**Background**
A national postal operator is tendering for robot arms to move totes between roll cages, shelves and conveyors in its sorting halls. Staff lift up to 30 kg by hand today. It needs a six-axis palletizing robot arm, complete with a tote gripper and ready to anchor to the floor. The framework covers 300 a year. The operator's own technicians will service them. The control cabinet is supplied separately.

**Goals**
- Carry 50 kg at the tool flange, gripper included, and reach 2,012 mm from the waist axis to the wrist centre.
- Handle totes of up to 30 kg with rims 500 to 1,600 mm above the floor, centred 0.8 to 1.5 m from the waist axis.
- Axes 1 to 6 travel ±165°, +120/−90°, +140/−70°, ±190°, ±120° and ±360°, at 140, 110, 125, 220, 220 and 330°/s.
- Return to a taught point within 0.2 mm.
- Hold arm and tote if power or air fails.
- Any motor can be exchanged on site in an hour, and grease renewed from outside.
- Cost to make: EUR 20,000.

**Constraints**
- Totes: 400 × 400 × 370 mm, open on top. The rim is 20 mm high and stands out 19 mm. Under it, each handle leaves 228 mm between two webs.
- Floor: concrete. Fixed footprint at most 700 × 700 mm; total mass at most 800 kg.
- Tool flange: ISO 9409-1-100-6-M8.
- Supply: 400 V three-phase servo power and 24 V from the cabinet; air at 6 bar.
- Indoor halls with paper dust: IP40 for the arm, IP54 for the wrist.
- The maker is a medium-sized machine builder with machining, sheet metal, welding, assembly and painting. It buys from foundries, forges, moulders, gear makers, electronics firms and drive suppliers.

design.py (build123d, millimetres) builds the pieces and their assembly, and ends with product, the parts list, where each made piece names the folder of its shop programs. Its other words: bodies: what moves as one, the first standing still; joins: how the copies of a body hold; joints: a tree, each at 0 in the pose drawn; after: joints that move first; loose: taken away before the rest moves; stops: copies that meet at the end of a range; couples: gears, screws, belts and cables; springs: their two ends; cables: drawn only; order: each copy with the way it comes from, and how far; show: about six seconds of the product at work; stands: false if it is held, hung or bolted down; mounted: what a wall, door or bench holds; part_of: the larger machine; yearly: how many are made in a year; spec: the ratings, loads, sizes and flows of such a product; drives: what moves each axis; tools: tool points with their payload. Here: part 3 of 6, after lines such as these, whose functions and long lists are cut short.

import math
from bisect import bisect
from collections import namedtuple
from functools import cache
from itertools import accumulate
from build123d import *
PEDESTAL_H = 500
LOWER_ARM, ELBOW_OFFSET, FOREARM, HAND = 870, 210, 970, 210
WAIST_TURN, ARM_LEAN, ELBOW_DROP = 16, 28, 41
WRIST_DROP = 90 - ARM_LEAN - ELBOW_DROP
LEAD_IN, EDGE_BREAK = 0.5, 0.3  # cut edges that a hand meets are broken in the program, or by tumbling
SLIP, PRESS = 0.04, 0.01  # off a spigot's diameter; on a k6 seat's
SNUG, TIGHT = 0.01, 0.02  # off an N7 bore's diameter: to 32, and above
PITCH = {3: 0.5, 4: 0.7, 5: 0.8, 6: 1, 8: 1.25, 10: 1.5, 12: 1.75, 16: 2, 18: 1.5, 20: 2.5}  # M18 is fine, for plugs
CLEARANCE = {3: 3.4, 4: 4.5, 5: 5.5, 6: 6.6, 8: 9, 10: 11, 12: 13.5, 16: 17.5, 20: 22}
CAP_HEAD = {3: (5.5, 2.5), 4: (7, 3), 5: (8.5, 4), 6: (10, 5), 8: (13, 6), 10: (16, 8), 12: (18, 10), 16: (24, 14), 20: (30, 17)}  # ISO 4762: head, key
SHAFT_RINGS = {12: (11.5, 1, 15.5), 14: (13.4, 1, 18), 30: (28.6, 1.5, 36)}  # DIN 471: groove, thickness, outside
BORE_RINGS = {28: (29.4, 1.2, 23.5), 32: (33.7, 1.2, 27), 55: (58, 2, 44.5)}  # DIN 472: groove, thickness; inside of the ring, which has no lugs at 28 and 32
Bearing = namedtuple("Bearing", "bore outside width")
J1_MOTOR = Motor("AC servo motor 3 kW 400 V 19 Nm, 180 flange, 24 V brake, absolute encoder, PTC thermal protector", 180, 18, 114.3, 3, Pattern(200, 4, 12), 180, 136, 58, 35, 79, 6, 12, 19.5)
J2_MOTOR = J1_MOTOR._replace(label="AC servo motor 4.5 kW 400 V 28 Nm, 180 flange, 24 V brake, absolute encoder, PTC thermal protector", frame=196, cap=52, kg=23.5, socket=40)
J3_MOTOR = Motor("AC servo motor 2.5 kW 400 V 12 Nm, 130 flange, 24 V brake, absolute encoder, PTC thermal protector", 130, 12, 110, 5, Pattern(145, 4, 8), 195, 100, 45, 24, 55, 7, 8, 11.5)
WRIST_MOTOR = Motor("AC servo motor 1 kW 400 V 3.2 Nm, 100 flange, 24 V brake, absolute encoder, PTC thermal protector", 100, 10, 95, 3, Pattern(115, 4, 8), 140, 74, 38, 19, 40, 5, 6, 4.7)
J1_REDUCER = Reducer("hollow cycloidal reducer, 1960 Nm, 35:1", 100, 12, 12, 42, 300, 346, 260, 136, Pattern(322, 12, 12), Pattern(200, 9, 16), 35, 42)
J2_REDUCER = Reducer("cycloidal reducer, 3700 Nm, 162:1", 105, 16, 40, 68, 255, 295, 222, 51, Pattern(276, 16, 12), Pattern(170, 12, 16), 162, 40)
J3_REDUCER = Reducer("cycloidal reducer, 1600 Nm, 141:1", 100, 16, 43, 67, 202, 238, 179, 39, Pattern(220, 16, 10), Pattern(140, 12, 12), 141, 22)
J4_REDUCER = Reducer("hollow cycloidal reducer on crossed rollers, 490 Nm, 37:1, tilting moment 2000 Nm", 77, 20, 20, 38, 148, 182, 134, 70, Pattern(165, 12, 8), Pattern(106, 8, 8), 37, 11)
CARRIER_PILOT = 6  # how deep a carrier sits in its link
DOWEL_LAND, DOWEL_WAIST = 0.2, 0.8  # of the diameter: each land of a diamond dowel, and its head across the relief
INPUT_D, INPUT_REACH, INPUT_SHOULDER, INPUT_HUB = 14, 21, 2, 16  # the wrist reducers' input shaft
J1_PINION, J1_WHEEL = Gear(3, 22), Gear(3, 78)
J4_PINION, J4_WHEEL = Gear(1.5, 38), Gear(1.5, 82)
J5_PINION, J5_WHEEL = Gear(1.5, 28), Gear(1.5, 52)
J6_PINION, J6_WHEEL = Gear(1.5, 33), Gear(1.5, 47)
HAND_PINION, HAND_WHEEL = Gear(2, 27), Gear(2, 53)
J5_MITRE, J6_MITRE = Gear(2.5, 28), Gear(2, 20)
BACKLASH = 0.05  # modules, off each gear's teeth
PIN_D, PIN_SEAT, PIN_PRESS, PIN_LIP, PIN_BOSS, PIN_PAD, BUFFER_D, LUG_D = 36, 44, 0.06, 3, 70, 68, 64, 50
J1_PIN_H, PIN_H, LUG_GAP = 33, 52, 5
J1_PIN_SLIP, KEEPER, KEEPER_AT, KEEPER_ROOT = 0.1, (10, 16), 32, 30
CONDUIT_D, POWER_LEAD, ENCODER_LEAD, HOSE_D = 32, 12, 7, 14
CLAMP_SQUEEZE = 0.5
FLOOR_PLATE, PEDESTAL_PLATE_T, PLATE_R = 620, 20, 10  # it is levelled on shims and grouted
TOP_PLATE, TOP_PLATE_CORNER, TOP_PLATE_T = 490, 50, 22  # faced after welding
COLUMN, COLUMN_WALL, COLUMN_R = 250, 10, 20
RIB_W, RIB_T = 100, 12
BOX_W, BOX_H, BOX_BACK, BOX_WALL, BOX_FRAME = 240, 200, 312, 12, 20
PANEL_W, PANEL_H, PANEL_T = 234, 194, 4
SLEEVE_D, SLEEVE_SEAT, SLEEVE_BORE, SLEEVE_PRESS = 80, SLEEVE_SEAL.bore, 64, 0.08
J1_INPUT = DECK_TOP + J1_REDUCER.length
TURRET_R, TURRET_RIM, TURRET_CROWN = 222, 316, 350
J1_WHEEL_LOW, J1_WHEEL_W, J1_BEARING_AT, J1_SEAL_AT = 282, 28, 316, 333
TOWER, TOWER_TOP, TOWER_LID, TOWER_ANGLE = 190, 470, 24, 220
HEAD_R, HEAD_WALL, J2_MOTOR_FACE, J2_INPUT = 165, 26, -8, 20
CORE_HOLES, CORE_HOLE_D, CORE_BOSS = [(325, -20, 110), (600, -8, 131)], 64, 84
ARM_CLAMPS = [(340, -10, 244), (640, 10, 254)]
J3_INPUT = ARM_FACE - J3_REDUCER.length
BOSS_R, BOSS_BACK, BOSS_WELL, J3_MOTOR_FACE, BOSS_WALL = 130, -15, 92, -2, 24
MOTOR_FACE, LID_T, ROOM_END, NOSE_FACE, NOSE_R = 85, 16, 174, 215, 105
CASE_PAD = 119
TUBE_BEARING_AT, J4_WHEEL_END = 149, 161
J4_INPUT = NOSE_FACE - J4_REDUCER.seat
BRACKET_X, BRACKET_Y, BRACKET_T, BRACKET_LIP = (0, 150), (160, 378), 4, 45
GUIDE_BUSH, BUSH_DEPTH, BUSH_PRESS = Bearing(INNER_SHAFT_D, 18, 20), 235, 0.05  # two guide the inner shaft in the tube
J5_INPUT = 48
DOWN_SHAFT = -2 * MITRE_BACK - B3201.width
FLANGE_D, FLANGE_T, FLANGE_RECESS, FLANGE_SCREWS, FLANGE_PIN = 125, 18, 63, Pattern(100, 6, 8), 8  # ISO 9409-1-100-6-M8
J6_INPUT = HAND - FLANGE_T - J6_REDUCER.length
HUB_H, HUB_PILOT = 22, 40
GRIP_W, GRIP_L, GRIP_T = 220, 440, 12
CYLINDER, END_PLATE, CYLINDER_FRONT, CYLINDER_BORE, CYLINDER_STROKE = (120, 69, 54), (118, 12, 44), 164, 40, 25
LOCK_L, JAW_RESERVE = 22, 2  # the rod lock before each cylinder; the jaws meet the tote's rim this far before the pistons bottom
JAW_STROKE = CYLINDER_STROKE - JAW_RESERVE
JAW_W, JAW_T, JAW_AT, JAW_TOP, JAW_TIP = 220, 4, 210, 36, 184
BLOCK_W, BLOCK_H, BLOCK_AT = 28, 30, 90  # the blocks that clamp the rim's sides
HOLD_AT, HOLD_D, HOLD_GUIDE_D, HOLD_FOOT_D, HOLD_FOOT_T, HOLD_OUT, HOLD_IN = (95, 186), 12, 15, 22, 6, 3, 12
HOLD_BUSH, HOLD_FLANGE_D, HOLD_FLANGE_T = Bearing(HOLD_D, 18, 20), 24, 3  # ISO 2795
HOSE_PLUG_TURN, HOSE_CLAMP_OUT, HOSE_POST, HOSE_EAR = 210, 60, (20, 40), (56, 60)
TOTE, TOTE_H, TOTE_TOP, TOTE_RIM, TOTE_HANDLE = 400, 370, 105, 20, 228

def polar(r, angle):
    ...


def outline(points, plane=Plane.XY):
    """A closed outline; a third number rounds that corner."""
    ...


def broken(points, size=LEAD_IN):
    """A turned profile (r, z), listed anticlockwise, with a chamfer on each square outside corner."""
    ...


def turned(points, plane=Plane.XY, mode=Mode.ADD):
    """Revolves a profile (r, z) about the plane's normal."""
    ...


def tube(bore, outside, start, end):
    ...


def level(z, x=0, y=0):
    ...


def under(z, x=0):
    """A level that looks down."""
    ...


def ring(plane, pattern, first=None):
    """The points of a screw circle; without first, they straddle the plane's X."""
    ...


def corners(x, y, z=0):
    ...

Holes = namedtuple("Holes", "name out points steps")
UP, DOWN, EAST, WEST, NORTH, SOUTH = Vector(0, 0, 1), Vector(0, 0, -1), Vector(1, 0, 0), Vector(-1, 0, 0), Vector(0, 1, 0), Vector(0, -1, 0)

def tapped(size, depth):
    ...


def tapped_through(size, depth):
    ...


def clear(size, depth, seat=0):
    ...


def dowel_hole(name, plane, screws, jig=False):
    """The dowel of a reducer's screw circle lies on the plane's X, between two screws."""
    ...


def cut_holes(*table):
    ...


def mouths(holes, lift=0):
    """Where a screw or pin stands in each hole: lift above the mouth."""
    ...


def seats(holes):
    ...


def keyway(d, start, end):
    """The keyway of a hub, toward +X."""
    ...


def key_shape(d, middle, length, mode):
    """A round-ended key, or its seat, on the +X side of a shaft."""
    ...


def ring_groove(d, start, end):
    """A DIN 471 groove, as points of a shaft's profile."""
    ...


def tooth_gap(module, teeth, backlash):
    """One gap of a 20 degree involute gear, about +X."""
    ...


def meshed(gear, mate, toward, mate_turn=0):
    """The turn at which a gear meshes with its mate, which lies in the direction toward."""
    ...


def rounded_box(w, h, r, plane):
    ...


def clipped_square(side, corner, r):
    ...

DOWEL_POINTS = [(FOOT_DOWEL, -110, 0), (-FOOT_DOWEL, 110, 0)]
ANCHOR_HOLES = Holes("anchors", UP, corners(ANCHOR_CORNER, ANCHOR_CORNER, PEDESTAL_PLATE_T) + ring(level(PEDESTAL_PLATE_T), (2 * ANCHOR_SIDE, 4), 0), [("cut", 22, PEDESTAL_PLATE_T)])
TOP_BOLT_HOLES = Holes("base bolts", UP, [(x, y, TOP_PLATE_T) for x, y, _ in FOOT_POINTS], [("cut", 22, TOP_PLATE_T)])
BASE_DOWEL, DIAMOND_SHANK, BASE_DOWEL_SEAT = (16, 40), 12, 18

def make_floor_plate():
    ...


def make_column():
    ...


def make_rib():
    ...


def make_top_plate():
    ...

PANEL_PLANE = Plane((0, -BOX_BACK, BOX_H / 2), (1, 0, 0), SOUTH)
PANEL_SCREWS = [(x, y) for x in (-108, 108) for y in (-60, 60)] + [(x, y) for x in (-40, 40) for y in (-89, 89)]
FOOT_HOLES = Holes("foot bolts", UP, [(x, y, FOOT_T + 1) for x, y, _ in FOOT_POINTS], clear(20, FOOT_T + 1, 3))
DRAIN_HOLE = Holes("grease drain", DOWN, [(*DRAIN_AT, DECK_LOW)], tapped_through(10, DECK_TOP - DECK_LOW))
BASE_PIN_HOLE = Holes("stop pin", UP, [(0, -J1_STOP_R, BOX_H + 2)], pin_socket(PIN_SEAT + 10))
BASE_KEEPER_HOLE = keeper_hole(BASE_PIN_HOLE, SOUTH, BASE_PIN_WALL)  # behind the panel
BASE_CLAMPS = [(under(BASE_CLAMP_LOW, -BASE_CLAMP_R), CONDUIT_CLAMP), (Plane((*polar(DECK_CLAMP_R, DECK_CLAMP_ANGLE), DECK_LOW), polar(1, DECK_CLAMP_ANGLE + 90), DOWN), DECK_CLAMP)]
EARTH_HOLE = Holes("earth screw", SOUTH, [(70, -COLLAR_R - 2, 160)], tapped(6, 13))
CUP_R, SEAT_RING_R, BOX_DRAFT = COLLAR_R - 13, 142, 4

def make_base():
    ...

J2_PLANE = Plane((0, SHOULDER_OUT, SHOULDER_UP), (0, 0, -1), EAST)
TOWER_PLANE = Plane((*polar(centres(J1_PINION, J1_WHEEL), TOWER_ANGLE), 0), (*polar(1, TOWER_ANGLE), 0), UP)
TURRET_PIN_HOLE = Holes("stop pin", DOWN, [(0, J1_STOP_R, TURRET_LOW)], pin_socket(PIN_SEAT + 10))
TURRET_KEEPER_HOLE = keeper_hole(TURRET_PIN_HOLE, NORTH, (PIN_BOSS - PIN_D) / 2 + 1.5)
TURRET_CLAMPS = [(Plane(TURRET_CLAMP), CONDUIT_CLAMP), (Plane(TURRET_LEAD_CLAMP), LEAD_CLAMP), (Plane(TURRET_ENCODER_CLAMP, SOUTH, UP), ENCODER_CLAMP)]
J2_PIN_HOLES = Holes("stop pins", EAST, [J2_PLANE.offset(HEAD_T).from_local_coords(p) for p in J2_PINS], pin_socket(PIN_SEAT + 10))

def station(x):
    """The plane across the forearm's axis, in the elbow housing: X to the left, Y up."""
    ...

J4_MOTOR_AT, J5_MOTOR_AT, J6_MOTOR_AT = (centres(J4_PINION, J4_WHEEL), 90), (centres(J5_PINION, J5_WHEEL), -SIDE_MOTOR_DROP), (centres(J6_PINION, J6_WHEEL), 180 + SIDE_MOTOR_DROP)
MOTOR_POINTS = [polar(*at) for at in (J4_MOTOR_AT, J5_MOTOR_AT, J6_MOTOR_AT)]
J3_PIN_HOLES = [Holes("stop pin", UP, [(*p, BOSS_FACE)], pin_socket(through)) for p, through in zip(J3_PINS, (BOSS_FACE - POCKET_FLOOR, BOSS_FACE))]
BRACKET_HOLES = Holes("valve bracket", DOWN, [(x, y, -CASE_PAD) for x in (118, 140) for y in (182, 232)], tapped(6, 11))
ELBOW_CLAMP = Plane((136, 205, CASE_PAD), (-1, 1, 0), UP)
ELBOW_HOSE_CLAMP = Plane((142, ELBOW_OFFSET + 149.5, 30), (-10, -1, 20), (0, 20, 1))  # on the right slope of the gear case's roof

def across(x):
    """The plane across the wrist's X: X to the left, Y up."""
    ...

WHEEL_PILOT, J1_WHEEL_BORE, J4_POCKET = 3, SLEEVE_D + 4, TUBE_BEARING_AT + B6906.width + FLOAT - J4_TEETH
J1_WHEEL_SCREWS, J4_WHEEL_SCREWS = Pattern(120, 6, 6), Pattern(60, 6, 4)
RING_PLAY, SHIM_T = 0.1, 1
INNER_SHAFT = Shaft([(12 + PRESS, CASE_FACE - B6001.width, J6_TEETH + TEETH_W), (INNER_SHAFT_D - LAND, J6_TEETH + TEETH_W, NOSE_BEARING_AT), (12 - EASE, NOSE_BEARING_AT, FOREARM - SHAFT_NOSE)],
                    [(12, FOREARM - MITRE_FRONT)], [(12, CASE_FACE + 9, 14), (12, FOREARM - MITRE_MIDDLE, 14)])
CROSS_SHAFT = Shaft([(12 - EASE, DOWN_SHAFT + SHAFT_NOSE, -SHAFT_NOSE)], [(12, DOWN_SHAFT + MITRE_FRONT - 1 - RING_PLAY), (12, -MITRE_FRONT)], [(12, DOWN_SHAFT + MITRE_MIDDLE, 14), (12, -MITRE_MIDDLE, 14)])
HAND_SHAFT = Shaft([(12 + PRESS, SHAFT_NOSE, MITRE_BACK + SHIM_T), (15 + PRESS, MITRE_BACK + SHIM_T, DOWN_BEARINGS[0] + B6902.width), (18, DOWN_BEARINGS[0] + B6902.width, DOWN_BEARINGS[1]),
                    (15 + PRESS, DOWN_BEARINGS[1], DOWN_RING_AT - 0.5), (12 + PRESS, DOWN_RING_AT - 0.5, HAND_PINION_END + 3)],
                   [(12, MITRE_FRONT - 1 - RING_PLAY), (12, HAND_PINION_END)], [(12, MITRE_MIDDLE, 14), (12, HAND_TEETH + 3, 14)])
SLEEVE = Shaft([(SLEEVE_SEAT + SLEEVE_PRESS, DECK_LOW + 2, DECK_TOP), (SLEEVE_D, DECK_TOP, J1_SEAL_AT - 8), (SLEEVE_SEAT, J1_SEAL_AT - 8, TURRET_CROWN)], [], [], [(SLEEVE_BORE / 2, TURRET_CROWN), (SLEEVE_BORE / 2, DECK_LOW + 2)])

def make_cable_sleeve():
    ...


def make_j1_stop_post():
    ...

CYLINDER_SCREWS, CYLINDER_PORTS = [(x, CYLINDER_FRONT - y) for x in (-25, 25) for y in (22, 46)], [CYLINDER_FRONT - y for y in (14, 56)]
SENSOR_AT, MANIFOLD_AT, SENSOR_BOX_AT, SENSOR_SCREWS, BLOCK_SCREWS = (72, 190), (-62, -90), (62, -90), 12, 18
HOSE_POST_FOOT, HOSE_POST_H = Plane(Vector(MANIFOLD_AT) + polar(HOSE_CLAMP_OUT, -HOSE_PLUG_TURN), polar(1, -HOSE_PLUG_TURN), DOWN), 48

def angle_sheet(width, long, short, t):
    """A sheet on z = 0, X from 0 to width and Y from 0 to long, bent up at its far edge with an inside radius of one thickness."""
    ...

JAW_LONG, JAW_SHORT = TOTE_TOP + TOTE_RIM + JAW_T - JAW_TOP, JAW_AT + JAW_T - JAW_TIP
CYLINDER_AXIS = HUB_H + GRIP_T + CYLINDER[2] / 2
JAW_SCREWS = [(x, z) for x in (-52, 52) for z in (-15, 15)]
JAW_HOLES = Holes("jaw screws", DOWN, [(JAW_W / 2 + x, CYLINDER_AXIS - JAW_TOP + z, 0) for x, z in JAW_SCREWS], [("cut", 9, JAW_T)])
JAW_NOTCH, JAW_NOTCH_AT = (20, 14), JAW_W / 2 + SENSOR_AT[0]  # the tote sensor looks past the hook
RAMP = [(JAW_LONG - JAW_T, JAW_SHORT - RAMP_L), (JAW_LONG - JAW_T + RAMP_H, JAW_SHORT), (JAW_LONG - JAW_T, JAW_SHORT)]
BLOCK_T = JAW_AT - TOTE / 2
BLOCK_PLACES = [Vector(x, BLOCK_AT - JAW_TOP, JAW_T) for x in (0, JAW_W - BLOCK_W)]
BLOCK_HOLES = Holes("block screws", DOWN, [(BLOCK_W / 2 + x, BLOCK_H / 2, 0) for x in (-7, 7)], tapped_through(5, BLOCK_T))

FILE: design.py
JAW_BLOCK_HOLES = Holes("block screws", DOWN, [at + p + DOWN * JAW_T for at in BLOCK_PLACES for p in BLOCK_HOLES.points], [("cut", 5.5, JAW_T)])


def make_jaw():
    with BuildPart() as part:
        angle_sheet(JAW_W, JAW_LONG, JAW_SHORT, JAW_T)
        with Locations((JAW_NOTCH_AT, JAW_LONG, JAW_SHORT)):
            Box(JAW_NOTCH[0], 4 * JAW_T, 2 * JAW_NOTCH[1], mode=Mode.SUBTRACT)
        extrude(outline(RAMP, Plane.YZ), JAW_W, dir=EAST, mode=Mode.SUBTRACT)
        cut_holes(JAW_HOLES, JAW_BLOCK_HOLES)
    return part.part


def make_rim_block():
    with BuildPart() as part:
        Box(BLOCK_W, BLOCK_H, BLOCK_T, align=Align.MIN)
        cut_holes(BLOCK_HOLES)
    return part.part


# ================================================================ sheet pieces and the board
# The valve bracket lies on its pad at z = 0, and Y runs down to its lip.
BRACKET_W, BRACKET_H = BRACKET_X[1] - BRACKET_X[0], BRACKET_Y[1] - BRACKET_Y[0]
JUNCTION, JUNCTION_AT, JUNCTION_SCREWS, CONDUIT_INLET = (140, 116, 58), (75, 62), [(-58, -46), (4, -46), (-58, 46), (4, 46)], (-25, -28)
VALVE, VALVE_AT, VALVE_SCREWS = (96, 34, 30), (54, 170), [(-12, -10), (24, 10)]
BRACKET_CUT_HOLES = Holes("bracket screws", UP, [(x - BRACKET_X[0], BRACKET_Y[1] - y, BRACKET_T) for x, y, _ in BRACKET_HOLES.points], [("cut", 6.6, BRACKET_T)])
JUNCTION_HOLES = Holes("junction box screws", DOWN, [(JUNCTION_AT[0] + x, JUNCTION_AT[1] + y, 0) for x, y in JUNCTION_SCREWS], [("cut", 5.5, BRACKET_T)])
CONDUIT_HOLE = Holes("conduit gland", DOWN, [(JUNCTION_AT[0] + CONDUIT_INLET[0], JUNCTION_AT[1] + CONDUIT_INLET[1], 0)], [("cut", CONDUIT_D + 12, BRACKET_T)])
VALVE_HOLES = Holes("valve screws", UP, [(VALVE_AT[0] + x, VALVE_AT[1] + y, BRACKET_T) for x, y in VALVE_SCREWS], tapped_through(4, BRACKET_T))


def make_valve_bracket():
    with BuildPart() as part:
        angle_sheet(BRACKET_W, BRACKET_H, BRACKET_LIP, BRACKET_T)
        cut_holes(BRACKET_CUT_HOLES, JUNCTION_HOLES, CONDUIT_HOLE, VALVE_HOLES)
    return part.part


# The panel's inner face is z = 0.
# The signal and the power connector differ in size, so neither hood fits the other's housing.
Connector = namedtuple("Connector", "label at length")
SIGNAL_CONNECTOR = Connector("heavy-duty connector size 16 B, 72 poles 250 V 10 A, housing and latched hood", (8, -22), 93)
POWER_CONNECTOR = Connector("heavy-duty modular connector size 24 B, 690 V, 4 poles 70 A, 8 poles 40 A and 24 poles 16 A, housing and latched hood", (72, -16), 120)
CONNECTORS, CONNECTOR_W, CONNECTOR_CUT = [SIGNAL_CONNECTOR, POWER_CONNECTOR], 43, 35
SOCKET_AT, SOCKET_THREAD, AIR_INLET, DRAIN_OUTLET, AIR_THREAD = (-64, 52), 32, (8, 67), (72, 67), 16

BOARD, BOARD_AT, BOARD_SCREWS, BOARD_PLUG, STANDOFF_H = (74, 94, 1.6), (-56, -26), corners(32, 42), (-22, 0), 10
CELLS_AT, HOLDER_PEGS, PEG_HOLE = (4, 24), [(6, 23.25), (-6, -23.25)], 2.65  # two AA holders
PANEL_CUT_HOLES = [Holes("panel screws", UP, [(*p, PANEL_T) for p in PANEL_SCREWS], [("cut", 6.6, PANEL_T)]), Holes("user socket", UP, [(*SOCKET_AT, PANEL_T)], [("cut", SOCKET_THREAD + 0.4, PANEL_T)]),
                   Holes("air inlet and grease outlet", UP, [(*p, PANEL_T) for p in (AIR_INLET, DRAIN_OUTLET)], [("cut", AIR_THREAD + 0.4, PANEL_T)])]
CONNECTOR_HOLES = Holes("connector screws", UP, [Vector(*c.at, PANEL_T) + p for c in CONNECTORS for p in corners(16, c.length / 2 + 5)], tapped_through(4, PANEL_T))
STANDOFF_HOLES = Holes("standoffs", UP, [(BOARD_AT[0] + x, BOARD_AT[1] + y, PANEL_T) for x, y, _ in BOARD_SCREWS], [("drill", 4.2, PANEL_T + 1)])
RATING_PLATE, RATING_R, RATING_AT = (62, 80, 0.8), 4, (-268, 125)


def panel_outline():
    with BuildSketch() as sketch:
        RectangleRounded(PANEL_W, PANEL_H, 8)
        for c in CONNECTORS:
            with Locations(c.at):
                RectangleRounded(CONNECTOR_CUT, c.length - 7, 2, mode=Mode.SUBTRACT)
    return sketch.sketch


def make_connector_panel():
    with BuildPart() as part:
        extrude(panel_outline(), PANEL_T)
        cut_holes(*PANEL_CUT_HOLES, CONNECTOR_HOLES, STANDOFF_HOLES)
    return part.part


def make_rating_plate():
    with BuildPart() as part:
        extrude(rounded_box(*RATING_PLATE[:2], RATING_R, Plane.XY), RATING_PLATE[2])
    return part.part


def make_battery_board():
    with BuildPart() as part:
        with BuildSketch():
            Rectangle(*BOARD[:2])
            with Locations(*BOARD_SCREWS):
                Circle(1.6, mode=Mode.SUBTRACT)
            with Locations(*[(x + dx, y) for x in CELLS_AT for dx, y in HOLDER_PEGS]):
                Circle(PEG_HOLE / 2, mode=Mode.SUBTRACT)
        extrude(amount=BOARD[2])
    return part.part


# ================================================================ bought parts
@cache
def revolved(*points):
    with BuildPart() as part:
        turned(list(points))
    return part.part


def washer(bore, outside, t):
    return revolved(*tube(bore, outside, 0, t))


def hex_socket(key, top, depth):
    with BuildSketch(level(top)) as sketch:
        RegularPolygon(key / 2, 6, major_radius=False)
    extrude(sketch.sketch, -depth, mode=Mode.SUBTRACT)


def shank(size, length):
    return [(0, -length), (size / 2 - 0.5, -length), (size / 2, 0.5 - length), (size / 2, 0)]


@cache
def cap_screw(size, length):
    head, key = CAP_HEAD[size]
    with BuildPart() as part:
        turned(shank(size, length) + [(head / 2, 0), (head / 2, 0.9 * size), (head / 2 - 0.1 * size, size), (0, size)])
        hex_socket(key, size, 0.55 * size)
    return part.part


@cache
def set_screw(size, length):
    with BuildPart() as part:
        turned(shank(size, length) + [(0, 0)])
        hex_socket(size / 2, 0, 0.4 * length)
    return part.part


@cache
def hexagon(size, across_flats, height, length=0):
    """A nut, or with a length a bolt."""
    with BuildPart() as part:
        with BuildSketch():
            RegularPolygon(across_flats / 2, 6, major_radius=False)
            if not length:
                Circle(size / 2, mode=Mode.SUBTRACT)
        extrude(amount=height)
        if length:
            turned(shank(size, length) + [(0, 0)])
    return part.part


def anchor():
    with BuildPart() as part:
        add(hexagon(20, 30, 19))
        turned([(0, -PEDESTAL_PLATE_T), (10, -PEDESTAL_PLATE_T), (10, 0), (18.5, 0), (18.5, 3), (10, 3), (10, 25), (9, 26), (0, 26)])
    return part.part


def dowel(d, length):
    return revolved(*broken(tube(0, d, 0, length), d / 10))


@cache
def diamond_dowel(d, length):
    """Its round p6 shank is pressed in. Its head slips in, and bears along Y only."""
    middle, shank, head, land = length / 2, (d + TIGHT) / 2, (d - SLIP) / 2, DOWEL_LAND * d / 2
    half = [(land, -d), (land, -math.sqrt(head ** 2 - land ** 2)), (DOWEL_WAIST * d / 2, 0), (land, math.sqrt(head ** 2 - land ** 2)), (land, d)]
    with BuildPart() as part:
        turned(broken([(0, 0), (shank, 0), (shank, middle), (head, middle), (head, length), (0, length)], d / 10))
        with BuildSketch(level(middle)):
            Circle(2 * d)
            Polygon(*half, *((-x, -y) for x, y in half), align=None, mode=Mode.SUBTRACT)
        extrude(amount=middle, mode=Mode.SUBTRACT)
    return part.part


def clocking_pin(frame, holes):
    """A spigot on the frame's Z, or a round dowel in the first of two holes, centres the joint. The diamond pin is relieved toward it, and stands half out of its hole."""
    (*first, at), (_, d, depth) = map(Vector, holes.points), holes.steps[0]
    centre = first[0] if first else Vector(0, 0, at.Z)
    return frame * Plane(at, at - centre, holes.out).offset(-depth).location * diamond_dowel(d, 2 * depth)


def diamond_pin(d, length):
    """Its n6 shank is pressed in up to the head, which bears along Y only."""
    shank = (DIAMOND_SHANK + TIGHT) / 2
    with BuildPart() as part:
        turned(broken([(0, 0), (shank, 0), (shank, BASE_DOWEL_SEAT), (d / 2, BASE_DOWEL_SEAT), (d / 2, length), (0, length)], d / 10))
        with BuildSketch(level(BASE_DOWEL_SEAT)):
            Circle(d)
            Polygon((0.45 * d, 0), (0, 0.7 * d), (-0.45 * d, 0), (0, -0.7 * d), align=None, mode=Mode.SUBTRACT)
        extrude(amount=length, mode=Mode.SUBTRACT)
    return part.part


@cache
def o_ring(bore, cord):
    with BuildPart() as part:
        Torus((bore + cord) / 2, cord / 2)
    return part.part


def lip_seal(bore, outside, width):
    """Its lip and its open side look to +Z."""
    r, big, t = bore / 2, outside / 2, min((outside - bore) / 24, 0.5)
    return revolved((r + 2 * t, 0), (big, 0), (big, width), (big - 3 * t, width), (big - 3 * t, 3 * t), (r + 4 * t, 3 * t), (r + 4 * t, 0.8 * width), (r - t, 0.7 * width))


def raceway(b, gap):
    """The inner ring's outside with its deep groove, as points of a profile."""
    r, depth = b.bore / 2 + 0.16 * (b.outside - b.bore) + gap, 0.06 * (b.outside - b.bore)
    return [(r, 0.3), (r, 0.3 * b.width + gap), (r - depth, 0.3 * b.width + gap), (r - depth, 0.7 * b.width - gap), (r, 0.7 * b.width - gap), (r, b.width - 0.3)]


def inner_ring(b):
    r, groove = b.bore / 2, raceway(b, 0)
    top = groove[0][0] - 0.3
    return revolved((r, 0.3), (r + 0.3, 0), (top, 0), *groove, (top, b.width), (r + 0.3, b.width), (r, b.width - 0.3))


def outer_ring(b):
    """With its balls and seals, which lie a little under its faces."""
    r, high = b.outside / 2, b.outside / 2 - 0.16 * (b.outside - b.bore)
    return revolved((high, 0.3), (high, 0), (r - 0.3, 0), (r, 0.3), (r, b.width - 0.3), (r - 0.3, b.width), (high, b.width), (high, b.width - 0.3), *raceway(b, 0.03)[::-1])


def open_ring(b):
    return revolved(*broken(tube(b.outside - 0.32 * (b.outside - b.bore), b.outside, 0, b.width), 0.3))


def ball_set(b):
    """Balls and cage, between an inner and an open outer ring."""
    high = b.outside / 2 - 0.16 * (b.outside - b.bore) - 0.02
    return revolved((high, 0.3), (high, b.width - 0.3), *raceway(b, 0.02)[::-1])


@cache
def circlip(bore, outside, t):
    with BuildPart() as part:
        turned(tube(bore, outside, 0, t))
        Box(outside, 2, 4 * t, align=(Align.MAX, Align.CENTER, Align.CENTER), mode=Mode.SUBTRACT)
    return part.part


def shaft_ring(d):
    groove, t, outside = SHAFT_RINGS[d]
    return circlip(groove, outside, t)


def bore_ring(d):
    groove, t, inside = BORE_RINGS[d]
    return circlip(inside, groove, t)


@cache
def key(d, length):
    """It lies on the +X side of its shaft, with its middle at z = 0."""
    with BuildPart() as part:
        key_shape(d, 0, length, Mode.ADD)
    return part.part


@cache
def mitre_gear(gear, face, bore, hub, front, back):
    """A straight mitre gear with its cone's apex at the origin, a tooth and the keyway on +X."""
    m, r, half = gear.module, gear.module * gear.teeth / 2, math.sqrt(0.5)
    small = 1 - face * half / r
    on_back_cone = lambda up, scale=1: ((r + up * m * half) * scale, (r - up * m * half) * scale)
    toe, heel = on_back_cone(-2, small), on_back_cone(-2.4)
    dish = [(toe[0] - 3, front), (toe[0] - 3, toe[1]), toe] if front > toe[1] else [(sum(on_back_cone(0, small)) - front, front)]
    with BuildPart() as part:
        turned([(bore / 2, front), *dish, on_back_cone(1, small), on_back_cone(1), heel, (hub / 2, heel[1] + (heel[0] - hub / 2) / 3), (hub / 2, back), (bore / 2, back)])
        gap = Plane((0, 0, 2 * r), (1, 0, -1), (1, 0, 1)) * tooth_gap(m, gear.teeth / half, 2 * BACKLASH)
        cutter = Solid.make_loft([scale(gap, f, about=(0, 0, 0), mode=Mode.PRIVATE).face().outer_wire() for f in (small - 0.15, 1.1)], True)
        with PolarLocations(0, gear.teeth, 180 / gear.teeth):
            add(cutter, mode=Mode.SUBTRACT)
        keyway(bore, front, back)
    return part.part


def thread(male, d, start, end, pitch=None):
    return {"male": male, "d": d, "pitch": pitch or PITCH[d], "from": list(start), "to": list(end)}


def threads_of(*table):
    return [thread(False, h.steps[0][1], Vector(p), Vector(p) - h.out * h.steps[0][2]) for h in table for p in h.points]


# ---- servo motors: the flange's face is z = 0, the shaft points to +Z and the sockets to +Y
POWER_SOCKET, SIGNAL_SOCKET, SOCKET_H, PLUG_GRIP = 23, 17, 14, 10  # M23 and M17
PLUG_L, PLUG_KNEE = {J2_MOTOR.socket: 64, POWER_SOCKET: 44, SIGNAL_SOCKET: 36}, 22
MOTOR_BEARING_W = 11


def sockets(m):
    """The tops of the power and the encoder socket."""
    return [Plane((-0.2 * m.square, m.square / 2 + SOCKET_H, 22 - m.frame), UP, (0, 1, 0)), Plane((0, m.cap_d / 2 + SOCKET_H, -m.frame - m.cap / 2), UP, (0, 1, 0))]


def motor_bearings(m):
    return [-m.plate - 4, 38 - m.frame]


def motor_screws(m):
    return Holes("motor screws", DOWN, ring(level(-m.plate), m.screws), clear(m.screws.size, m.plate))


def motor_o_ring(m):
    """Bore and cord of the ring in the flange's face."""
    return round(m.spigot) + 7, 2


@cache
def motor_frame(m):
    journal, room, (front, rear) = m.shaft / 2 + 3, 0.4 * m.square, motor_bearings(m)
    round_head = CAP_HEAD[m.screws.size][0] / 2 + 2.5
    notch = m.square - m.screws.circle * math.sqrt(0.5) + 2 * round_head
    with BuildPart() as part:
        extrude(outline(clipped_square(m.square, m.square / 25, 2)), m.plate, dir=DOWN)
        with BuildSketch(level(-m.plate)):
            Rectangle(m.square, m.square)
            with Locations(*corners(m.square / 2, m.square / 2)):
                RectangleRounded(notch, notch, round_head, mode=Mode.SUBTRACT)
        extrude(amount=m.plate - m.frame)
        turned(broken(tube(0, m.spigot - SLIP, -1, m.nose)))
        Cylinder(journal + 0.5, 2 * m.frame + 2, mode=Mode.SUBTRACT)
        turned(tube(0, 3.6 * journal, rear, front + MOTOR_BEARING_W), mode=Mode.SUBTRACT)
        turned(tube(0, 2 * room, rear + MOTOR_BEARING_W, front), mode=Mode.SUBTRACT)  # for the stator
        turned(tube(0, 2 * room, 5 - m.frame, rear - 2), mode=Mode.SUBTRACT)  # for the brake
        turned(tube(0, m.socket, -SOCKET_H - 1, 0), sockets(m)[0])
        cut_holes(motor_screws(m))
        if m != WRIST_MOTOR:
            bore, cord = motor_o_ring(m)
            turned(tube(bore - 0.6, bore + 2 * cord + 1, -0.8 * cord, 0), mode=Mode.SUBTRACT)
    return part.part


def motor_stator(m):
    (front, rear), out, bore = motor_bearings(m), 0.4 * m.square, 0.25 * m.square
    low, high = rear + MOTOR_BEARING_W + 2, front - 2
    return revolved((bore + 2, low), (out - 5, low), (out - 5, low + 10), (out, low + 10), (out, high - 10), (out - 5, high - 10), (out - 5, high), (bore + 2, high), (bore, high - 10), (bore, low + 10))


def motor_bearing(m):
    return washer(m.shaft + 6.1, 3.6 * (m.shaft / 2 + 3), MOTOR_BEARING_W)


def motor_brake(m):
    return revolved(*tube(m.shaft + 6.4, 0.8 * m.square, 5 - m.frame, motor_bearings(m)[1] - 4))


@cache
def motor_encoder(m):
    """The rear cap with the encoder in it."""
    r, top, low = m.cap_d / 2, -m.frame, -m.frame - m.cap
    with BuildPart() as part:
        turned([(0, low), (r - 2, low, 8), (r, top), (r - 4, top), (r - 5, low + 4), (22, low + 4), (22, top - 6), (5.1, top - 6), (5.1, top - 20), (0, top - 20)])
        turned(tube(0, SIGNAL_SOCKET, -SOCKET_H - 3, 0), sockets(m)[1])
    return part.part


def shaft_end(m):
    return Holes("end screw", UP, [(0, 0, m.reach)], tapped(m.end_screw, 2 * m.end_screw + 6))


@cache
def motor_rotor(m):
    journal, magnets, (front, rear) = m.shaft / 2 + 3, 0.25 * m.square - 0.7, motor_bearings(m)
    low, high = rear + MOTOR_BEARING_W + 0.1, front - 0.1
    with BuildPart() as part:
        turned([(0, -m.frame - 18), (5, -m.frame - 18), (5, -m.frame), (journal, -m.frame), (journal, low), (journal + 3, low), (journal + 3, low + 12), (magnets, low + 12), (magnets, high - 12), (journal + 3, high - 12),
                (journal + 3, high), (journal, high), (journal, m.shoulder), (m.shaft / 2, m.shoulder), (m.shaft / 2, m.reach - 1), (m.shaft / 2 - 1, m.reach), (0, m.reach)])
        key_shape(m.shaft, (m.shoulder + m.reach) / 2, m.reach - m.shoulder - 10, Mode.ADD)
        cut_holes(shaft_end(m))
    return part.part


def plug(d):
    """A keyed round plug; z = 0 is the top of its socket."""
    r, length = d / 2, PLUG_L[d]
    return revolved((r, -PLUG_GRIP), (r + 2.5, -PLUG_GRIP), (r + 2.5, 8), (r + 1, 9), (r + 1, length - 12), (r - 2, length - 10), (r - 3, length), (0, length), (0, 0), (r, 0))


def angled_plug(d):
    """The same, with its cable toward +X."""
    r, length = d / 2, PLUG_L[d]
    with BuildPart() as part:
        turned([(r, -PLUG_GRIP), (r + 2.5, -PLUG_GRIP), (r + 2.5, 8), (r + 1.5, 9), (r + 1.5, PLUG_KNEE + r + 2, 3), (0, PLUG_KNEE + r + 2), (0, 0), (r, 0)])
        turned([(0, 0), (r, 0), (r, length - 12), (r - 2, length - 10), (r - 3, length), (0, length)], Plane((0, 0, PLUG_KNEE), z_dir=EAST))
    return part.part


# ---- reducers: the input face is z = 0 and the output points to +Z
def reducer_sizes(u):
    """The main bearings (bore, outside, width) and where they stand, and the cord of the case's O-ring."""
    core, width = u.out_screws.circle + u.out_screws.size + 5, round(u.length / 8)
    outside = (u.carrier + u.spigot) / 2 - 2
    return Bearing(core + 0.1, outside, width), (u.seat - u.pilot + 5, u.length - 14 - width), 3 if u.spigot > 200 else 2


def case_o_ring(u):
    cord = reducer_sizes(u)[2]
    return u.spigot - 2 * cord + 1, cord


def case_screws(u):
    return Holes("case screws", UP, ring(level(u.lip), u.case_screws), clear(u.case_screws.size, u.lip - u.seat))


def reducer_dowels(u):
    """The holes in the case's flange and in the carrier's face."""
    return dowel_hole("case dowel", under(u.seat), u.case_screws), dowel_hole("carrier dowel", level(u.length), u.out_screws)


def carrier_screws(u):
    if u == J4_REDUCER:
        return Holes("through bolts", DOWN, ring(level(0), u.out_screws), clear(u.out_screws.size, u.length))
    return Holes("carrier screws", UP, ring(level(u.length), u.out_screws), tapped(u.out_screws.size, 1.5 * u.out_screws.size + 4))


def carrier_o_ring(u):
    """It lies inside the blind screw holes, or outside the bolts that go through from the grease."""
    circle, _, size = u.out_screws
    return round((u.carrier + circle + size) / 2 - 3 if u == J4_REDUCER else (u.bore + circle - size) / 2), 3


@cache
def reducer_case(u):
    bearing, (rear, front), cord = reducer_sizes(u)
    r, low, high, out, pins = (u.spigot - SLIP) / 2, u.seat - u.pilot, u.length - CARRIER_PILOT - 2, bearing.outside / 2, bearing.bore / 2 + 1.5
    body_r = min(r, u.case_screws.circle / 2 - CAP_HEAD[u.case_screws.size][0] / 2 - 1)
    with BuildPart() as part:
        turned(broken([(out, low), (r, low), (r, u.seat), (u.flange / 2, u.seat), (u.flange / 2, u.lip), (body_r, u.lip), (body_r, high), (out, high),
                       (out, front), (pins, front), (pins, rear + bearing.width), (out, rear + bearing.width)]))
        turned(tube(case_o_ring(u)[0], u.spigot + 1, u.seat - u.pilot / 2 - 0.7 * cord, u.seat - u.pilot / 2 + 0.7 * cord), mode=Mode.SUBTRACT)
        cut_holes(case_screws(u), reducer_dowels(u)[0])
    return part.part


@cache
def reducer_carrier(u):
    bearing, (rear, front), _ = reducer_sizes(u)
    r, core, bore = (u.carrier - SLIP) / 2, bearing.bore / 2 - 0.05, u.bore / 2
    with BuildPart() as part:
        turned(broken([(bore, 0), (r, 0), (r, rear - 0.1), (core, rear - 0.1), (core, front + bearing.width + 0.1), (r, front + bearing.width + 0.1), (r, u.length), (bore, u.length)]))
        if u not in (J2_REDUCER, J3_REDUCER):
            turned(tube(0, u.bore + 8, 10, 20), mode=Mode.SUBTRACT)  # holds the input shaft's collar
        cut_holes(carrier_screws(u), reducer_dowels(u)[1])
        inside, cord = carrier_o_ring(u)
        turned(tube(inside - 0.8, inside + 2 * cord + 1.4, u.length - 0.8 * cord, u.length), mode=Mode.SUBTRACT)
    return part.part


def main_bearing(u):
    bearing = reducer_sizes(u)[0]
    return washer(*bearing)


def output_seal(u):
    return lip_seal(u.carrier - SLIP, reducer_sizes(u)[0].outside, 5)


def input_collar(u):
    r = (u.bore - SLIP) / 2
    return [(r, 10.1), (r + 3.5, 10.1), (r + 3.5, 19.9), (r, 19.9), (r, 0.6 * u.length)]


def hollow_input_holes(u):
    reach, screws = {J1_REDUCER: (J1_WHEEL_LOW + WHEEL_PILOT - J1_INPUT, J1_WHEEL_SCREWS), J4_REDUCER: (J4_INPUT - J4_WHEEL_END, J4_WHEEL_SCREWS)}[u]
    return Holes("wheel screws", DOWN, ring(level(-reach), screws), tapped(screws.size, 2 * screws.size + 4))


@cache
def hollow_input(u, bore):
    holes = hollow_input_holes(u)
    end = holes.points[0].Z
    with BuildPart() as part:
        turned(broken([(bore / 2, end), ((u.bore - SLIP) / 2, end), *input_collar(u), (bore / 2, 0.6 * u.length)]))
        cut_holes(holes)
    return part.part


@cache
def wrist_input(u):
    hub = -INPUT_SHOULDER - INPUT_HUB
    with BuildPart() as part:
        turned([(0, -INPUT_REACH), (INPUT_D / 2 - LEAD_IN, -INPUT_REACH), (INPUT_D / 2, LEAD_IN - INPUT_REACH), *ring_groove(INPUT_D, hub - 1 - RING_PLAY, hub), (INPUT_D / 2, -INPUT_SHOULDER),
                ((u.bore - SLIP) / 2, -INPUT_SHOULDER), *input_collar(u), (0, 0.6 * u.length)])
        key_shape(INPUT_D, hub + INPUT_HUB / 2, INPUT_HUB - 2, Mode.ADD)
    return part.part


INPUT_NOSE = {J2_REDUCER: 108, J3_REDUCER: 106}  # from the motor's face to the head of the end screw


@cache
def input_gear(u, m):
    """It sits on the motor's shaft; z = 0 is the motor's face."""
    r, grip, hole = u.bore / 2 - 0.5, m.reach + 1, CLEARANCE[m.end_screw] / 2
    with BuildPart() as part:
        turned(broken([(m.shaft / 2, m.shoulder), (r, m.shoulder), (r, grip + 6), (r - 6, grip + 12), (r - 6, INPUT_NOSE[u]), (hole, INPUT_NOSE[u]), (hole, grip), (m.shaft / 2, grip)]))
        keyway(m.shaft, m.shoulder, grip)
    return part.part


# ---- fittings
BUFFER_STRETCH = 1
STAR_WASHER_T, LUG_T, LUG_END, ELBOW_END = 0.7, 1, (20, 0, 4), (22, 0, 14)


def buffer(pin_h):
    return washer(PIN_D - BUFFER_STRETCH, BUFFER_D, pin_h - PIN_LIP)


def drain_fitting():
    """A swivel elbow on the face at z = 0; its tube leaves toward +X."""
    with BuildPart() as part:
        turned(shank(10, 8) + [(8, 0), (8, ELBOW_END[2] + 8, 3), (0, ELBOW_END[2] + 8)])
        turned(tube(0, 14, -ELBOW_END[0], 0), Plane(ELBOW_END, z_dir=EAST))
    return part.part


def edge_bush():
    """It lines an end of the cable sleeve, on which it lies at z = 0."""
    r = SLEEVE_BORE / 2
    return revolved((r - 2, -10), (r - 0.7, -10), (r + 0.3, -8), (r + 0.3, 0), (r + 4, 0), (r + 4, 2), (r - 2, 2, 1.8))


def earth_lug():
    with BuildPart() as part:
        turned(tube(6.4, 12, 0, LUG_T))
        with Locations((8, 0, LUG_T / 2)):
            Box(6, 6, LUG_T)
        turned(tube(0, 7, -11, 0), Plane(LUG_END, z_dir=EAST))
    return part.part


def blanking_cap():
    r = CORE_HOLE_D / 2
    return revolved((0, 0), (r - 4, 0), (r - 4, -11), (r - 1, -11), (r + 0.3, -8), (r + 0.3, 0), (r + 6, 0), (r + 5, 3), (0, 4))


def block(w, d, h, r=3):
    extrude(rounded_box(w, d, r, Plane.XY), h)


def screw_holes(points, size, height):
    return Holes("screws", UP, [(x, y, height) for x, y, *_ in points], clear(size, height))


@cache
def clamp_block(clamp):
    with BuildPart() as part:
        block(clamp.length, 2 * clamp.screws[1] + 2.5 * clamp.size + 1, clamp.height, 6)
        for y, d in clamp.bores:
            with Locations((0, y, clamp.height / 2)):
                Cylinder((d - CLAMP_SQUEEZE) / 2, clamp.length, rotation=(0, 90, 0), mode=Mode.SUBTRACT)
        cut_holes(screw_holes([(0, y) for y in clamp.screws], clamp.size, clamp.height))
    return part.part


def clamp_screws(places, clamp, length=None):
    return [at * Pos(0, y, clamp.height) * cap_screw(clamp.size, length or clamp.screw_length) for at in places for y in clamp.screws]


def guide_bush():
    return revolved(*broken(tube(GUIDE_BUSH.bore, GUIDE_BUSH.outside + BUSH_PRESS, 0, GUIDE_BUSH.width), 0.1))


def hold_bush():
    bore, r, length = HOLD_BUSH.bore / 2, (HOLD_BUSH.outside + BUSH_PRESS) / 2, HOLD_BUSH.width
    return revolved(*broken([(bore, 0), (HOLD_FLANGE_D / 2, 0), (HOLD_FLANGE_D / 2, HOLD_FLANGE_T), (r, HOLD_FLANGE_T), (r, length), (bore, length)], 0.3))


HOUSING_H, HOOD_H, HOUSING_FLANGE, GLAND_AT, HOOD_GLAND = 28, 68, 5, 66, 30  # the flange with its gasket


def connector_housing(c):
    with BuildPart() as part:
        block(CONNECTOR_W, c.length + 20, HOUSING_FLANGE)
        block(CONNECTOR_W, c.length, HOUSING_H, 5)
        extrude(rounded_box(CONNECTOR_CUT - 1, c.length - 15, 2, Plane.XY), -16)
        with Locations(*[(x, 0, HOUSING_H - 12) for x in (-24, 24)]):  # the locking levers
            Box(5, 60, 22)
        cut_holes(screw_holes([Vector(p) - c.at for p in CONNECTOR_HOLES.points if abs(p.X - c.at[0]) < CONNECTOR_W / 2], 4, HOUSING_FLANGE))
    return part.part


def connector_hood(c):
    with BuildPart() as part:
        top, half = HOUSING_H + HOOD_H, c.length / 2
        extrude(outline([(-half, HOUSING_H), (half, HOUSING_H), (half, top - 34, 14), (half - 36, top, 14), (-half, top, 6)], Plane.YZ.offset(-CONNECTOR_W / 2)), CONNECTOR_W, dir=EAST)
        turned([(0, -1), (18, -1), (18, 15), (16, 15), (16, HOOD_GLAND - 3), (14, HOOD_GLAND), (0, HOOD_GLAND)], Plane((0, -half, GLAND_AT), z_dir=SOUTH))
    return part.part


def bulkhead(thread_d, cap_d, cap_h):
    """A panel fitting; z = 0 is the panel's outer face."""
    return revolved((0, -16), (thread_d / 2, -16), (thread_d / 2, 0), (cap_d / 2 - 2, 0), (cap_d / 2 - 2, 8), (cap_d / 2, 8), (cap_d / 2, cap_h, 3), (0, cap_h))


JUNCTION_TAPS = Holes("screws", DOWN, [(*p, 0) for p in JUNCTION_SCREWS], tapped(5, 9))
GLAND_L = 14
JUNCTION_GLANDS = [(-JUNCTION[0] / 2 - GLAND_L, y, z) for z in (14, 38) for y in (-39, -13, 13, 39)]
HOSE_GLAND, USER_OUTLET = (JUNCTION[0] / 2 + GLAND_L, -36, 20), (JUNCTION[0] / 2, 22, 34)
# The 70 cores of the conduit: each motor has an 8-pole plug pair for power, earth, brake and PTC and a 6-pole pair for its encoder;
# gripper and valve have 14 terminals in two tiers. The user lead ends in its outlet, without a joint. Size, and where each stands
JUNCTION_WALL = 3
JUNCTION_PLUGS = [((15, 40, 26), [(x, 18) for x in (-42, -25, -8, 9)]), ((10, 25, 12), [(x, y) for x in (28, 40) for y in (2, 30)]), ((36, 18, 25), [(38, -28)])]


def junction_box():
    w, d, h = JUNCTION
    with BuildPart() as part:
        block(w, d, h, 8)
        extrude(rounded_box(w - 2 * JUNCTION_WALL, d - 2 * JUNCTION_WALL, 6, level(JUNCTION_WALL)), h - 2 * JUNCTION_WALL, mode=Mode.SUBTRACT)
        with BuildSketch(level(h - 8)):  # the lid's seam
            Rectangle(w, d)
            RectangleRounded(w - 2, d - 2, 7, mode=Mode.SUBTRACT)
        extrude(amount=1, mode=Mode.SUBTRACT)
        for p in JUNCTION_SCREWS:
            turned(tube(0, 12, 1, 14), level(0, *p))
        for size, places in JUNCTION_PLUGS:
            with Locations(*[(*p, JUNCTION_WALL + size[2] / 2) for p in places]):
                Box(*size)
        with Locations(*corners(w / 2 - 10, d / 2 - 10, h)):  # the lid's screws
            Cylinder(4, 4)
        for p in JUNCTION_GLANDS:
            turned(tube(0, 18, -GLAND_L - 1, 0), Plane(p, z_dir=WEST))
        turned(tube(0, HOSE_D + 8, -GLAND_L - 1, 0), Plane(HOSE_GLAND, z_dir=EAST))
        turned([(0, -14), (10, -14), (10, 0), (14, 0), (14, 20, 2), (0, 20)], Plane(USER_OUTLET, z_dir=EAST))  # with its dust cap
        turned(tube(0, CONDUIT_D + 10, -GLAND_L, 1), level(0, *CONDUIT_INLET))
        cut_holes(JUNCTION_TAPS)
    return part.part


def valve():
    w, d, h = VALVE
    with BuildPart() as part:
        block(w, d, h)
        with Locations((12 - w / 2, 0, h)):  # the coil's plug
            Box(22, 22, 24, align=(Align.CENTER, Align.CENTER, Align.MIN))
        cut_holes(screw_holes(VALVE_SCREWS, 4, h))
    return part.part


MANIFOLD, SENSOR_BOX, SENSOR, SWITCH_L = (56, 30, 22), (50, 40, 22), (20, 36, 26), 30
HOSE_SOCKET = level(MANIFOLD[2] + SOCKET_H)
SWITCH_PORT = Holes("pressure switch", EAST, [(MANIFOLD[0] / 2, 0, MANIFOLD[2] / 2)], tapped(5, 4))


def screwed_block(size, points):
    with BuildPart() as part:
        block(*size)
        cut_holes(screw_holes(points, 4, size[2]))
    return part.part


def manifold():
    with BuildPart() as part:
        add(screwed_block(MANIFOLD, [(-BLOCK_SCREWS, 0), (BLOCK_SCREWS, 0)]))
        turned(tube(0, POWER_SOCKET, -SOCKET_H, 0), HOSE_SOCKET)
        cut_holes(SWITCH_PORT)
    return part.part


def pressure_switch():
    return revolved(*shank(5, 4), (8, 0), (8, SWITCH_L - 6), (5, SWITCH_L), (0, SWITCH_L))


# ---- guided cylinders, in the gripper's own coordinates
CYLINDER_TOP, PISTON_AT, GUIDE_X = HUB_H + GRIP_T, CYLINDER_FRONT - 56, 43
CYLINDER_TAPS = Holes("screws", DOWN, [(x, y, CYLINDER_TOP) for x, y in CYLINDER_SCREWS], tapped(8, 16))
END_PLATE_TAPS = Holes("jaw screws", -SOUTH, [(x, JAW_AT, CYLINDER_AXIS + z) for x, z in JAW_SCREWS], tapped_through(8, END_PLATE[1]))


def along_stroke(x):
    return Plane((x, 0, CYLINDER_AXIS), z_dir=-SOUTH)


def cylinder_body():
    """In the rod lock on its front a spring cocks a ring on the piston rod, so the jaw can shut but not open; air on the opening port lifts it. One solid"""
    w, length, h = CYLINDER
    with BuildPart() as part:
        with Locations((0, CYLINDER_FRONT - length / 2, CYLINDER_AXIS)):
            Box(w, length, h)
        with Locations((0, CYLINDER_FRONT + LOCK_L / 2, CYLINDER_AXIS)):
            Box(2 * GUIDE_X - 24, LOCK_L, h - 4)
        turned(tube(0, CYLINDER_BORE, PISTON_AT - JAW_RESERVE, PISTON_AT + 12 + JAW_STROKE), along_stroke(0), Mode.SUBTRACT)
        turned(tube(0, 14.1, PISTON_AT, CYLINDER_FRONT + LOCK_L), along_stroke(0), Mode.SUBTRACT)
        for x in (-GUIDE_X, GUIDE_X):
            turned(tube(0, 20.06, CYLINDER_FRONT - length, CYLINDER_FRONT), along_stroke(x), Mode.SUBTRACT)
        cut_holes(CYLINDER_TAPS)
    return part.part


def cylinder_slide():
    with BuildPart() as part:
        with Locations((0, JAW_AT - END_PLATE[1] / 2, CYLINDER_AXIS)):
            Box(*END_PLATE)
        turned(tube(0, CYLINDER_BORE - 0.1, PISTON_AT, PISTON_AT + 12), along_stroke(0))
        turned(tube(0, 14, PISTON_AT, JAW_AT), along_stroke(0))
        for x in (-GUIDE_X, GUIDE_X):
            turned(tube(0, 20, CYLINDER_FRONT - CYLINDER[1], JAW_AT), along_stroke(x))
        cut_holes(END_PLATE_TAPS)
    return part.part


def tote():
    """Its rim's top is z = 0, and Z points down. A jaw's hook lies under the rim, between the two webs of a handle."""
    top, bottom, wall, web = TOTE - 38, TOTE - 52, 3, TOTE_HANDLE / 2 + 2
    with BuildPart() as part:
        loft([rounded_box(top, top, 14, Plane.XY), rounded_box(bottom, bottom, 14, level(TOTE_H))])
        extrude(rounded_box(TOTE, TOTE, 16, Plane.XY), TOTE_RIM)
        extrude(rounded_box(TOTE - 20, TOTE - 20, 16, level(TOTE_H - 22)), 10)
        for turn in (0, 90):
            with Locations(*[Rot(0, 0, turn) * Pos(x, 0, TOTE_H / 2 + 11) for x in (-160, -web, -60, 0, 60, web, 160)]):
                Box(4, TOTE - 24, TOTE_H - 62)
            with Locations(*[Rot(0, 0, turn) * Pos(x, 0, TOTE_RIM + 12) for x in (-web, web)]):
                Box(4, TOTE - 4, 26)
        loft([rounded_box(top - 2 * wall, top - 2 * wall, 11, Plane.XY), rounded_box(bottom - 2 * wall, bottom - 2 * wall, 11, level(TOTE_H - wall))], mode=Mode.SUBTRACT)
    return part.part


# ================================================================ where each link stands
ON_BASE = Pos(0, 0, PEDESTAL_H)
ON_TURRET = ON_BASE * Rot(0, 0, WAIST_TURN)
ON_J2 = ON_TURRET * J2_PLANE.location
ON_ARM = ON_J2 * Rot(0, 0, 180 - ARM_LEAN)
ON_J3 = ON_ARM * Pos(LOWER_ARM, 0, 0)
ON_ELBOW = ON_J3 * Rot(0, 0, -90 - ELBOW_DROP)
ON_FOREARM = ON_ELBOW * station(0).location
ON_WRIST = ON_ELBOW * Pos(FOREARM, ELBOW_OFFSET, 0)
ON_TILT = ON_WRIST * Rot(0, 0, -WRIST_DROP)
ON_J6 = ON_TILT * across(0).location
ON_HAND = ON_J6 * Pos(0, 0, HAND) * Rot(0, 0, WAIST_TURN)
ON_FLOOR, ON_TOP_PLATE = Location(), Pos(0, 0, PEDESTAL_H - TOP_PLATE_T)
ON_PANEL = ON_BASE * PANEL_PLANE.location
ON_BOARD = ON_PANEL * Pos(*BOARD_AT, PANEL_T - STANDOFF_H) * Rot(0, 180, 0)
ON_LID = ON_FOREARM * Pos(0, 0, MOTOR_FACE)
ON_BRACKET = ON_ELBOW * Pos(BRACKET_X[0], BRACKET_Y[1], -CASE_PAD) * Rot(180, 0, 0)
ON_DOWN_SHAFT = ON_J6 * Pos(-DOWN_SHAFT, 0, 0)
ON_HAND_PLATE = ON_J6 * Pos(0, 0, J6_INPUT)
ON_FLANGE = ON_HAND * Pos(0, 0, -FLANGE_T)
ON_GRIP_PLATE = ON_HAND * Pos(0, 0, HUB_H)
FLIP = Rot(180, 0, 0)


def up(z):
    return Pos(0, 0, z)


def turn(angle):
    return Rot(0, 0, angle)


# Motors and reducers.
ON_J1_MOTOR = ON_TURRET * TOWER_PLANE.location * up(TOWER_TOP) * turn(180) * FLIP
ON_J2_MOTOR, ON_J3_MOTOR = ON_J2 * up(J2_MOTOR_FACE) * turn(-90), ON_ELBOW * up(J3_MOTOR_FACE) * turn(90)
ON_WRIST_MOTORS = [ON_LID * Pos(*p) * turn(a) for p, a in zip(MOTOR_POINTS, (0, -90, 0))]
J1_CASE, J1_CARRIER = ON_TURRET * turn(TOWER_ANGLE + 180) * up(J1_INPUT) * FLIP, ON_BASE * up(J1_INPUT) * FLIP
J2_CASE, J2_CARRIER = ON_J2 * up(J2_INPUT), ON_ARM * up(J2_INPUT)
J3_CASE, J3_CARRIER = ON_ELBOW * up(J3_INPUT), ON_J3 * up(J3_INPUT)
J4_CASE = ON_FOREARM * up(J4_INPUT)
J5_CASE, J5_CARRIER = ON_WRIST * up(J5_INPUT), ON_TILT * up(J5_INPUT)
J6_CASE, J6_CARRIER = ON_HAND_PLATE, ON_HAND_PLATE * turn(WAIST_TURN)
# The gears stand in mesh.
J1_GEAR = ON_TURRET * turn(TOWER_ANGLE) * up(J1_WHEEL_LOW)
J1_ROTOR = ON_J1_MOTOR * turn(180 / J1_PINION.teeth)
WRIST_ROTORS = [ON_LID * Pos(*polar(*at)) * turn(meshed(pinion, wheel, at[1] + 180))
                for at, pinion, wheel in ((J4_MOTOR_AT, J4_PINION, J4_WHEEL), (J5_MOTOR_AT, J5_PINION, J5_WHEEL), (J6_MOTOR_AT, J6_PINION, J6_WHEEL))]
J5_SHAFT, CROSS = J5_CASE * turn(180 / J5_MITRE.teeth), ON_WRIST * turn(180 / J6_MITRE.teeth)
DOWN_TURN = -WRIST_DROP
DOWN_AT = ON_DOWN_SHAFT * turn(DOWN_TURN)

J6_SHAFT = J6_CASE * turn(meshed(HAND_WHEEL, HAND_PINION, 0, DOWN_TURN))
AT_APEX = ON_FOREARM * up(FOREARM) * FLIP
JAW_SIDES = [ON_HAND, ON_HAND * turn(180)]
ON_JAWS = [side * Plane((-JAW_W / 2, JAW_AT + JAW_T, JAW_TOP), EAST, SOUTH).location for side in JAW_SIDES]
ON_BASE_CLAMP, ON_DECK_CLAMP = [ON_BASE * plane.location for plane, _ in BASE_CLAMPS]
ON_TURRET_CLAMP, ON_LEAD_CLAMP, ON_ENCODER_CLAMP = [ON_TURRET * plane.location for plane, _ in TURRET_CLAMPS]
ON_CLAMPS = [ON_BASE_CLAMP, ON_TURRET_CLAMP, *(ON_ARM * Pos(p) for p in ARM_CLAMPS), ON_ELBOW * ELBOW_CLAMP.location]
ON_HOSE_POST = ON_GRIP_PLATE * HOSE_POST_FOOT.location
ON_HOSE_CLAMPS = [ON_ELBOW * ELBOW_HOSE_CLAMP.location, ON_HOSE_POST * up(HOSE_POST_H) * turn(180)]
ON_HOLD_DOWNS = [ON_HAND * Pos(p) * FLIP for p in corners(*HOLD_AT, TOTE_TOP)]
ON_JUNCTION, ON_VALVE = ON_BRACKET * Pos(*JUNCTION_AT, BRACKET_T), ON_BRACKET * Pos(*VALVE_AT, BRACKET_T)
ON_SENSOR, ON_MANIFOLD, ON_SENSOR_BOX = [ON_GRIP_PLATE * Pos(*p) * FLIP for p in (SENSOR_AT, MANIFOLD_AT, SENSOR_BOX_AT)]
ON_J1_POSTS = [ON_BASE * mouths(BASE_PIN_HOLE)[0], ON_TURRET * mouths(TURRET_PIN_HOLE)[0]]
ON_KEEPERS = [frame * Plane(Vector(socket.points[0]) - socket.out * KEEPER_AT, z_dir=holes.out).offset(KEEPER_ROOT / 2 + KEEPER[1]).location
              for frame, socket, holes in ((ON_BASE, BASE_PIN_HOLE, BASE_KEEPER_HOLE), (ON_TURRET, TURRET_PIN_HOLE, TURRET_KEEPER_HOLE))]
ON_POSTS = [frame * at for frame, table in ((ON_TURRET, [J2_PIN_HOLES]), (ON_ELBOW, J3_PIN_HOLES)) for holes in table for at in mouths(holes)]
ON_TOWER = ON_TURRET * TOWER_PLANE.location
ON_DRAIN = ON_BASE * Plane(DRAIN_HOLE.points[0], NORTH, DOWN).location
ON_BASE_DOWELS = [ON_TOP_PLATE * Plane((x, y, TOP_PLATE_T - BASE_DOWEL_SEAT), (x, y, 0), UP).location for x, y, _ in DOWEL_POINTS]
ON_SWITCH, ON_HOSE_PLUG = ON_MANIFOLD * mouths(SWITCH_PORT)[0], ON_MANIFOLD * HOSE_SOCKET.location * turn(HOSE_PLUG_TURN)
ON_EARTH = ON_BASE * Plane(EARTH_HOLE.points[0], DOWN, SOUTH).location
ALL_MOTORS = [(ON_J1_MOTOR, J1_MOTOR), (ON_J2_MOTOR, J2_MOTOR), (ON_J3_MOTOR, J3_MOTOR), *((at, WRIST_MOTOR) for at in ON_WRIST_MOTORS)]
ON_RATING_PLATE = ON_BASE * Plane((-BOX_W / 2 - BOX_DRAFT * (1 - RATING_AT[1] / BOX_H), *RATING_AT), SOUTH, (-BOX_H, 0, BOX_DRAFT)).location
SMALL_SHAFTS = [(ON_FOREARM, INNER_SHAFT), (CROSS, CROSS_SHAFT), (DOWN_AT, HAND_SHAFT)]


def each(frame, places, piece):
    return [frame * at * piece for at in places]


if __name__ == "__main__":
    assembly = Compound(children=[
        ON_FLOOR * make_floor_plate(),  # Floor plate-1
        up(PEDESTAL_PLATE_T) * make_column(),  # Column-1
        *each(ON_FLOOR, [turn(a) * Pos(COLUMN / 2, RIB_T / 2, PEDESTAL_PLATE_T) * Rot(90, 0, 0) for a in range(0, 360, 90)], make_rib()),  # Rib
        ON_TOP_PLATE * make_top_plate(),  # Top plate-1
        *each(ON_FLOOR, mouths(ANCHOR_HOLES), anchor()),  # Anchor bolt
        ON_BASE_DOWELS[0] * dowel(*BASE_DOWEL),  # Base dowel-1
        ON_BASE_DOWELS[1] * diamond_pin(*BASE_DOWEL),  # Base diamond pin-1
        ON_BASE * make_base(),  # Base-1
        *each(ON_BASE, seats(FOOT_HOLES), cap_screw(20, 70)),  # Base bolt
        *each(ON_TOP_PLATE, mouths(TOP_BOLT_HOLES, -TOP_PLATE_T - 18), hexagon(20, 30, 18)),  # Base nut
        ON_BASE * make_cable_sleeve(),  # Cable sleeve-1
        ON_DRAIN * drain_fitting(),  # Drain fitting-1
        *each(ON_BASE, [up(SLEEVE.steps[0][1]) * FLIP, up(TURRET_CROWN)], edge_bush()),  # Sleeve grommet
        *each(Location(), ON_J1_POSTS, make_j1_stop_post()),  # J1 stop post
        ON_J1_POSTS[1] * buffer(J1_PIN_H),  # J1 buffer-1
        *each(Location(), ON_KEEPERS, set_screw(*KEEPER)),  # J1 stop screw
        ON_EARTH * washer(6.4, 11, STAR_WASHER_T),  # Earth washer-1
        ON_EARTH * up(STAR_WASHER_T) * earth_lug(),  # Earth lug-1
        ON_EARTH * up(STAR_WASHER_T + LUG_T) * cap_screw(6, 12),  # Earth screw-1
        ON_RATING_PLATE * make_rating_plate(),  # Rating plate-1
        ON_PANEL * make_connector_panel(),  # Connector panel-1
        *each(ON_PANEL, mouths(PANEL_CUT_HOLES[0]), cap_screw(6, 12)),  # Panel screw
        ON_PANEL * Pos(*SIGNAL_CONNECTOR.at, PANEL_T) * connector_housing(SIGNAL_CONNECTOR),  # Connector housing-1
        ON_PANEL * Pos(*SIGNAL_CONNECTOR.at, PANEL_T) * connector_hood(SIGNAL_CONNECTOR),  # Connector hood-1
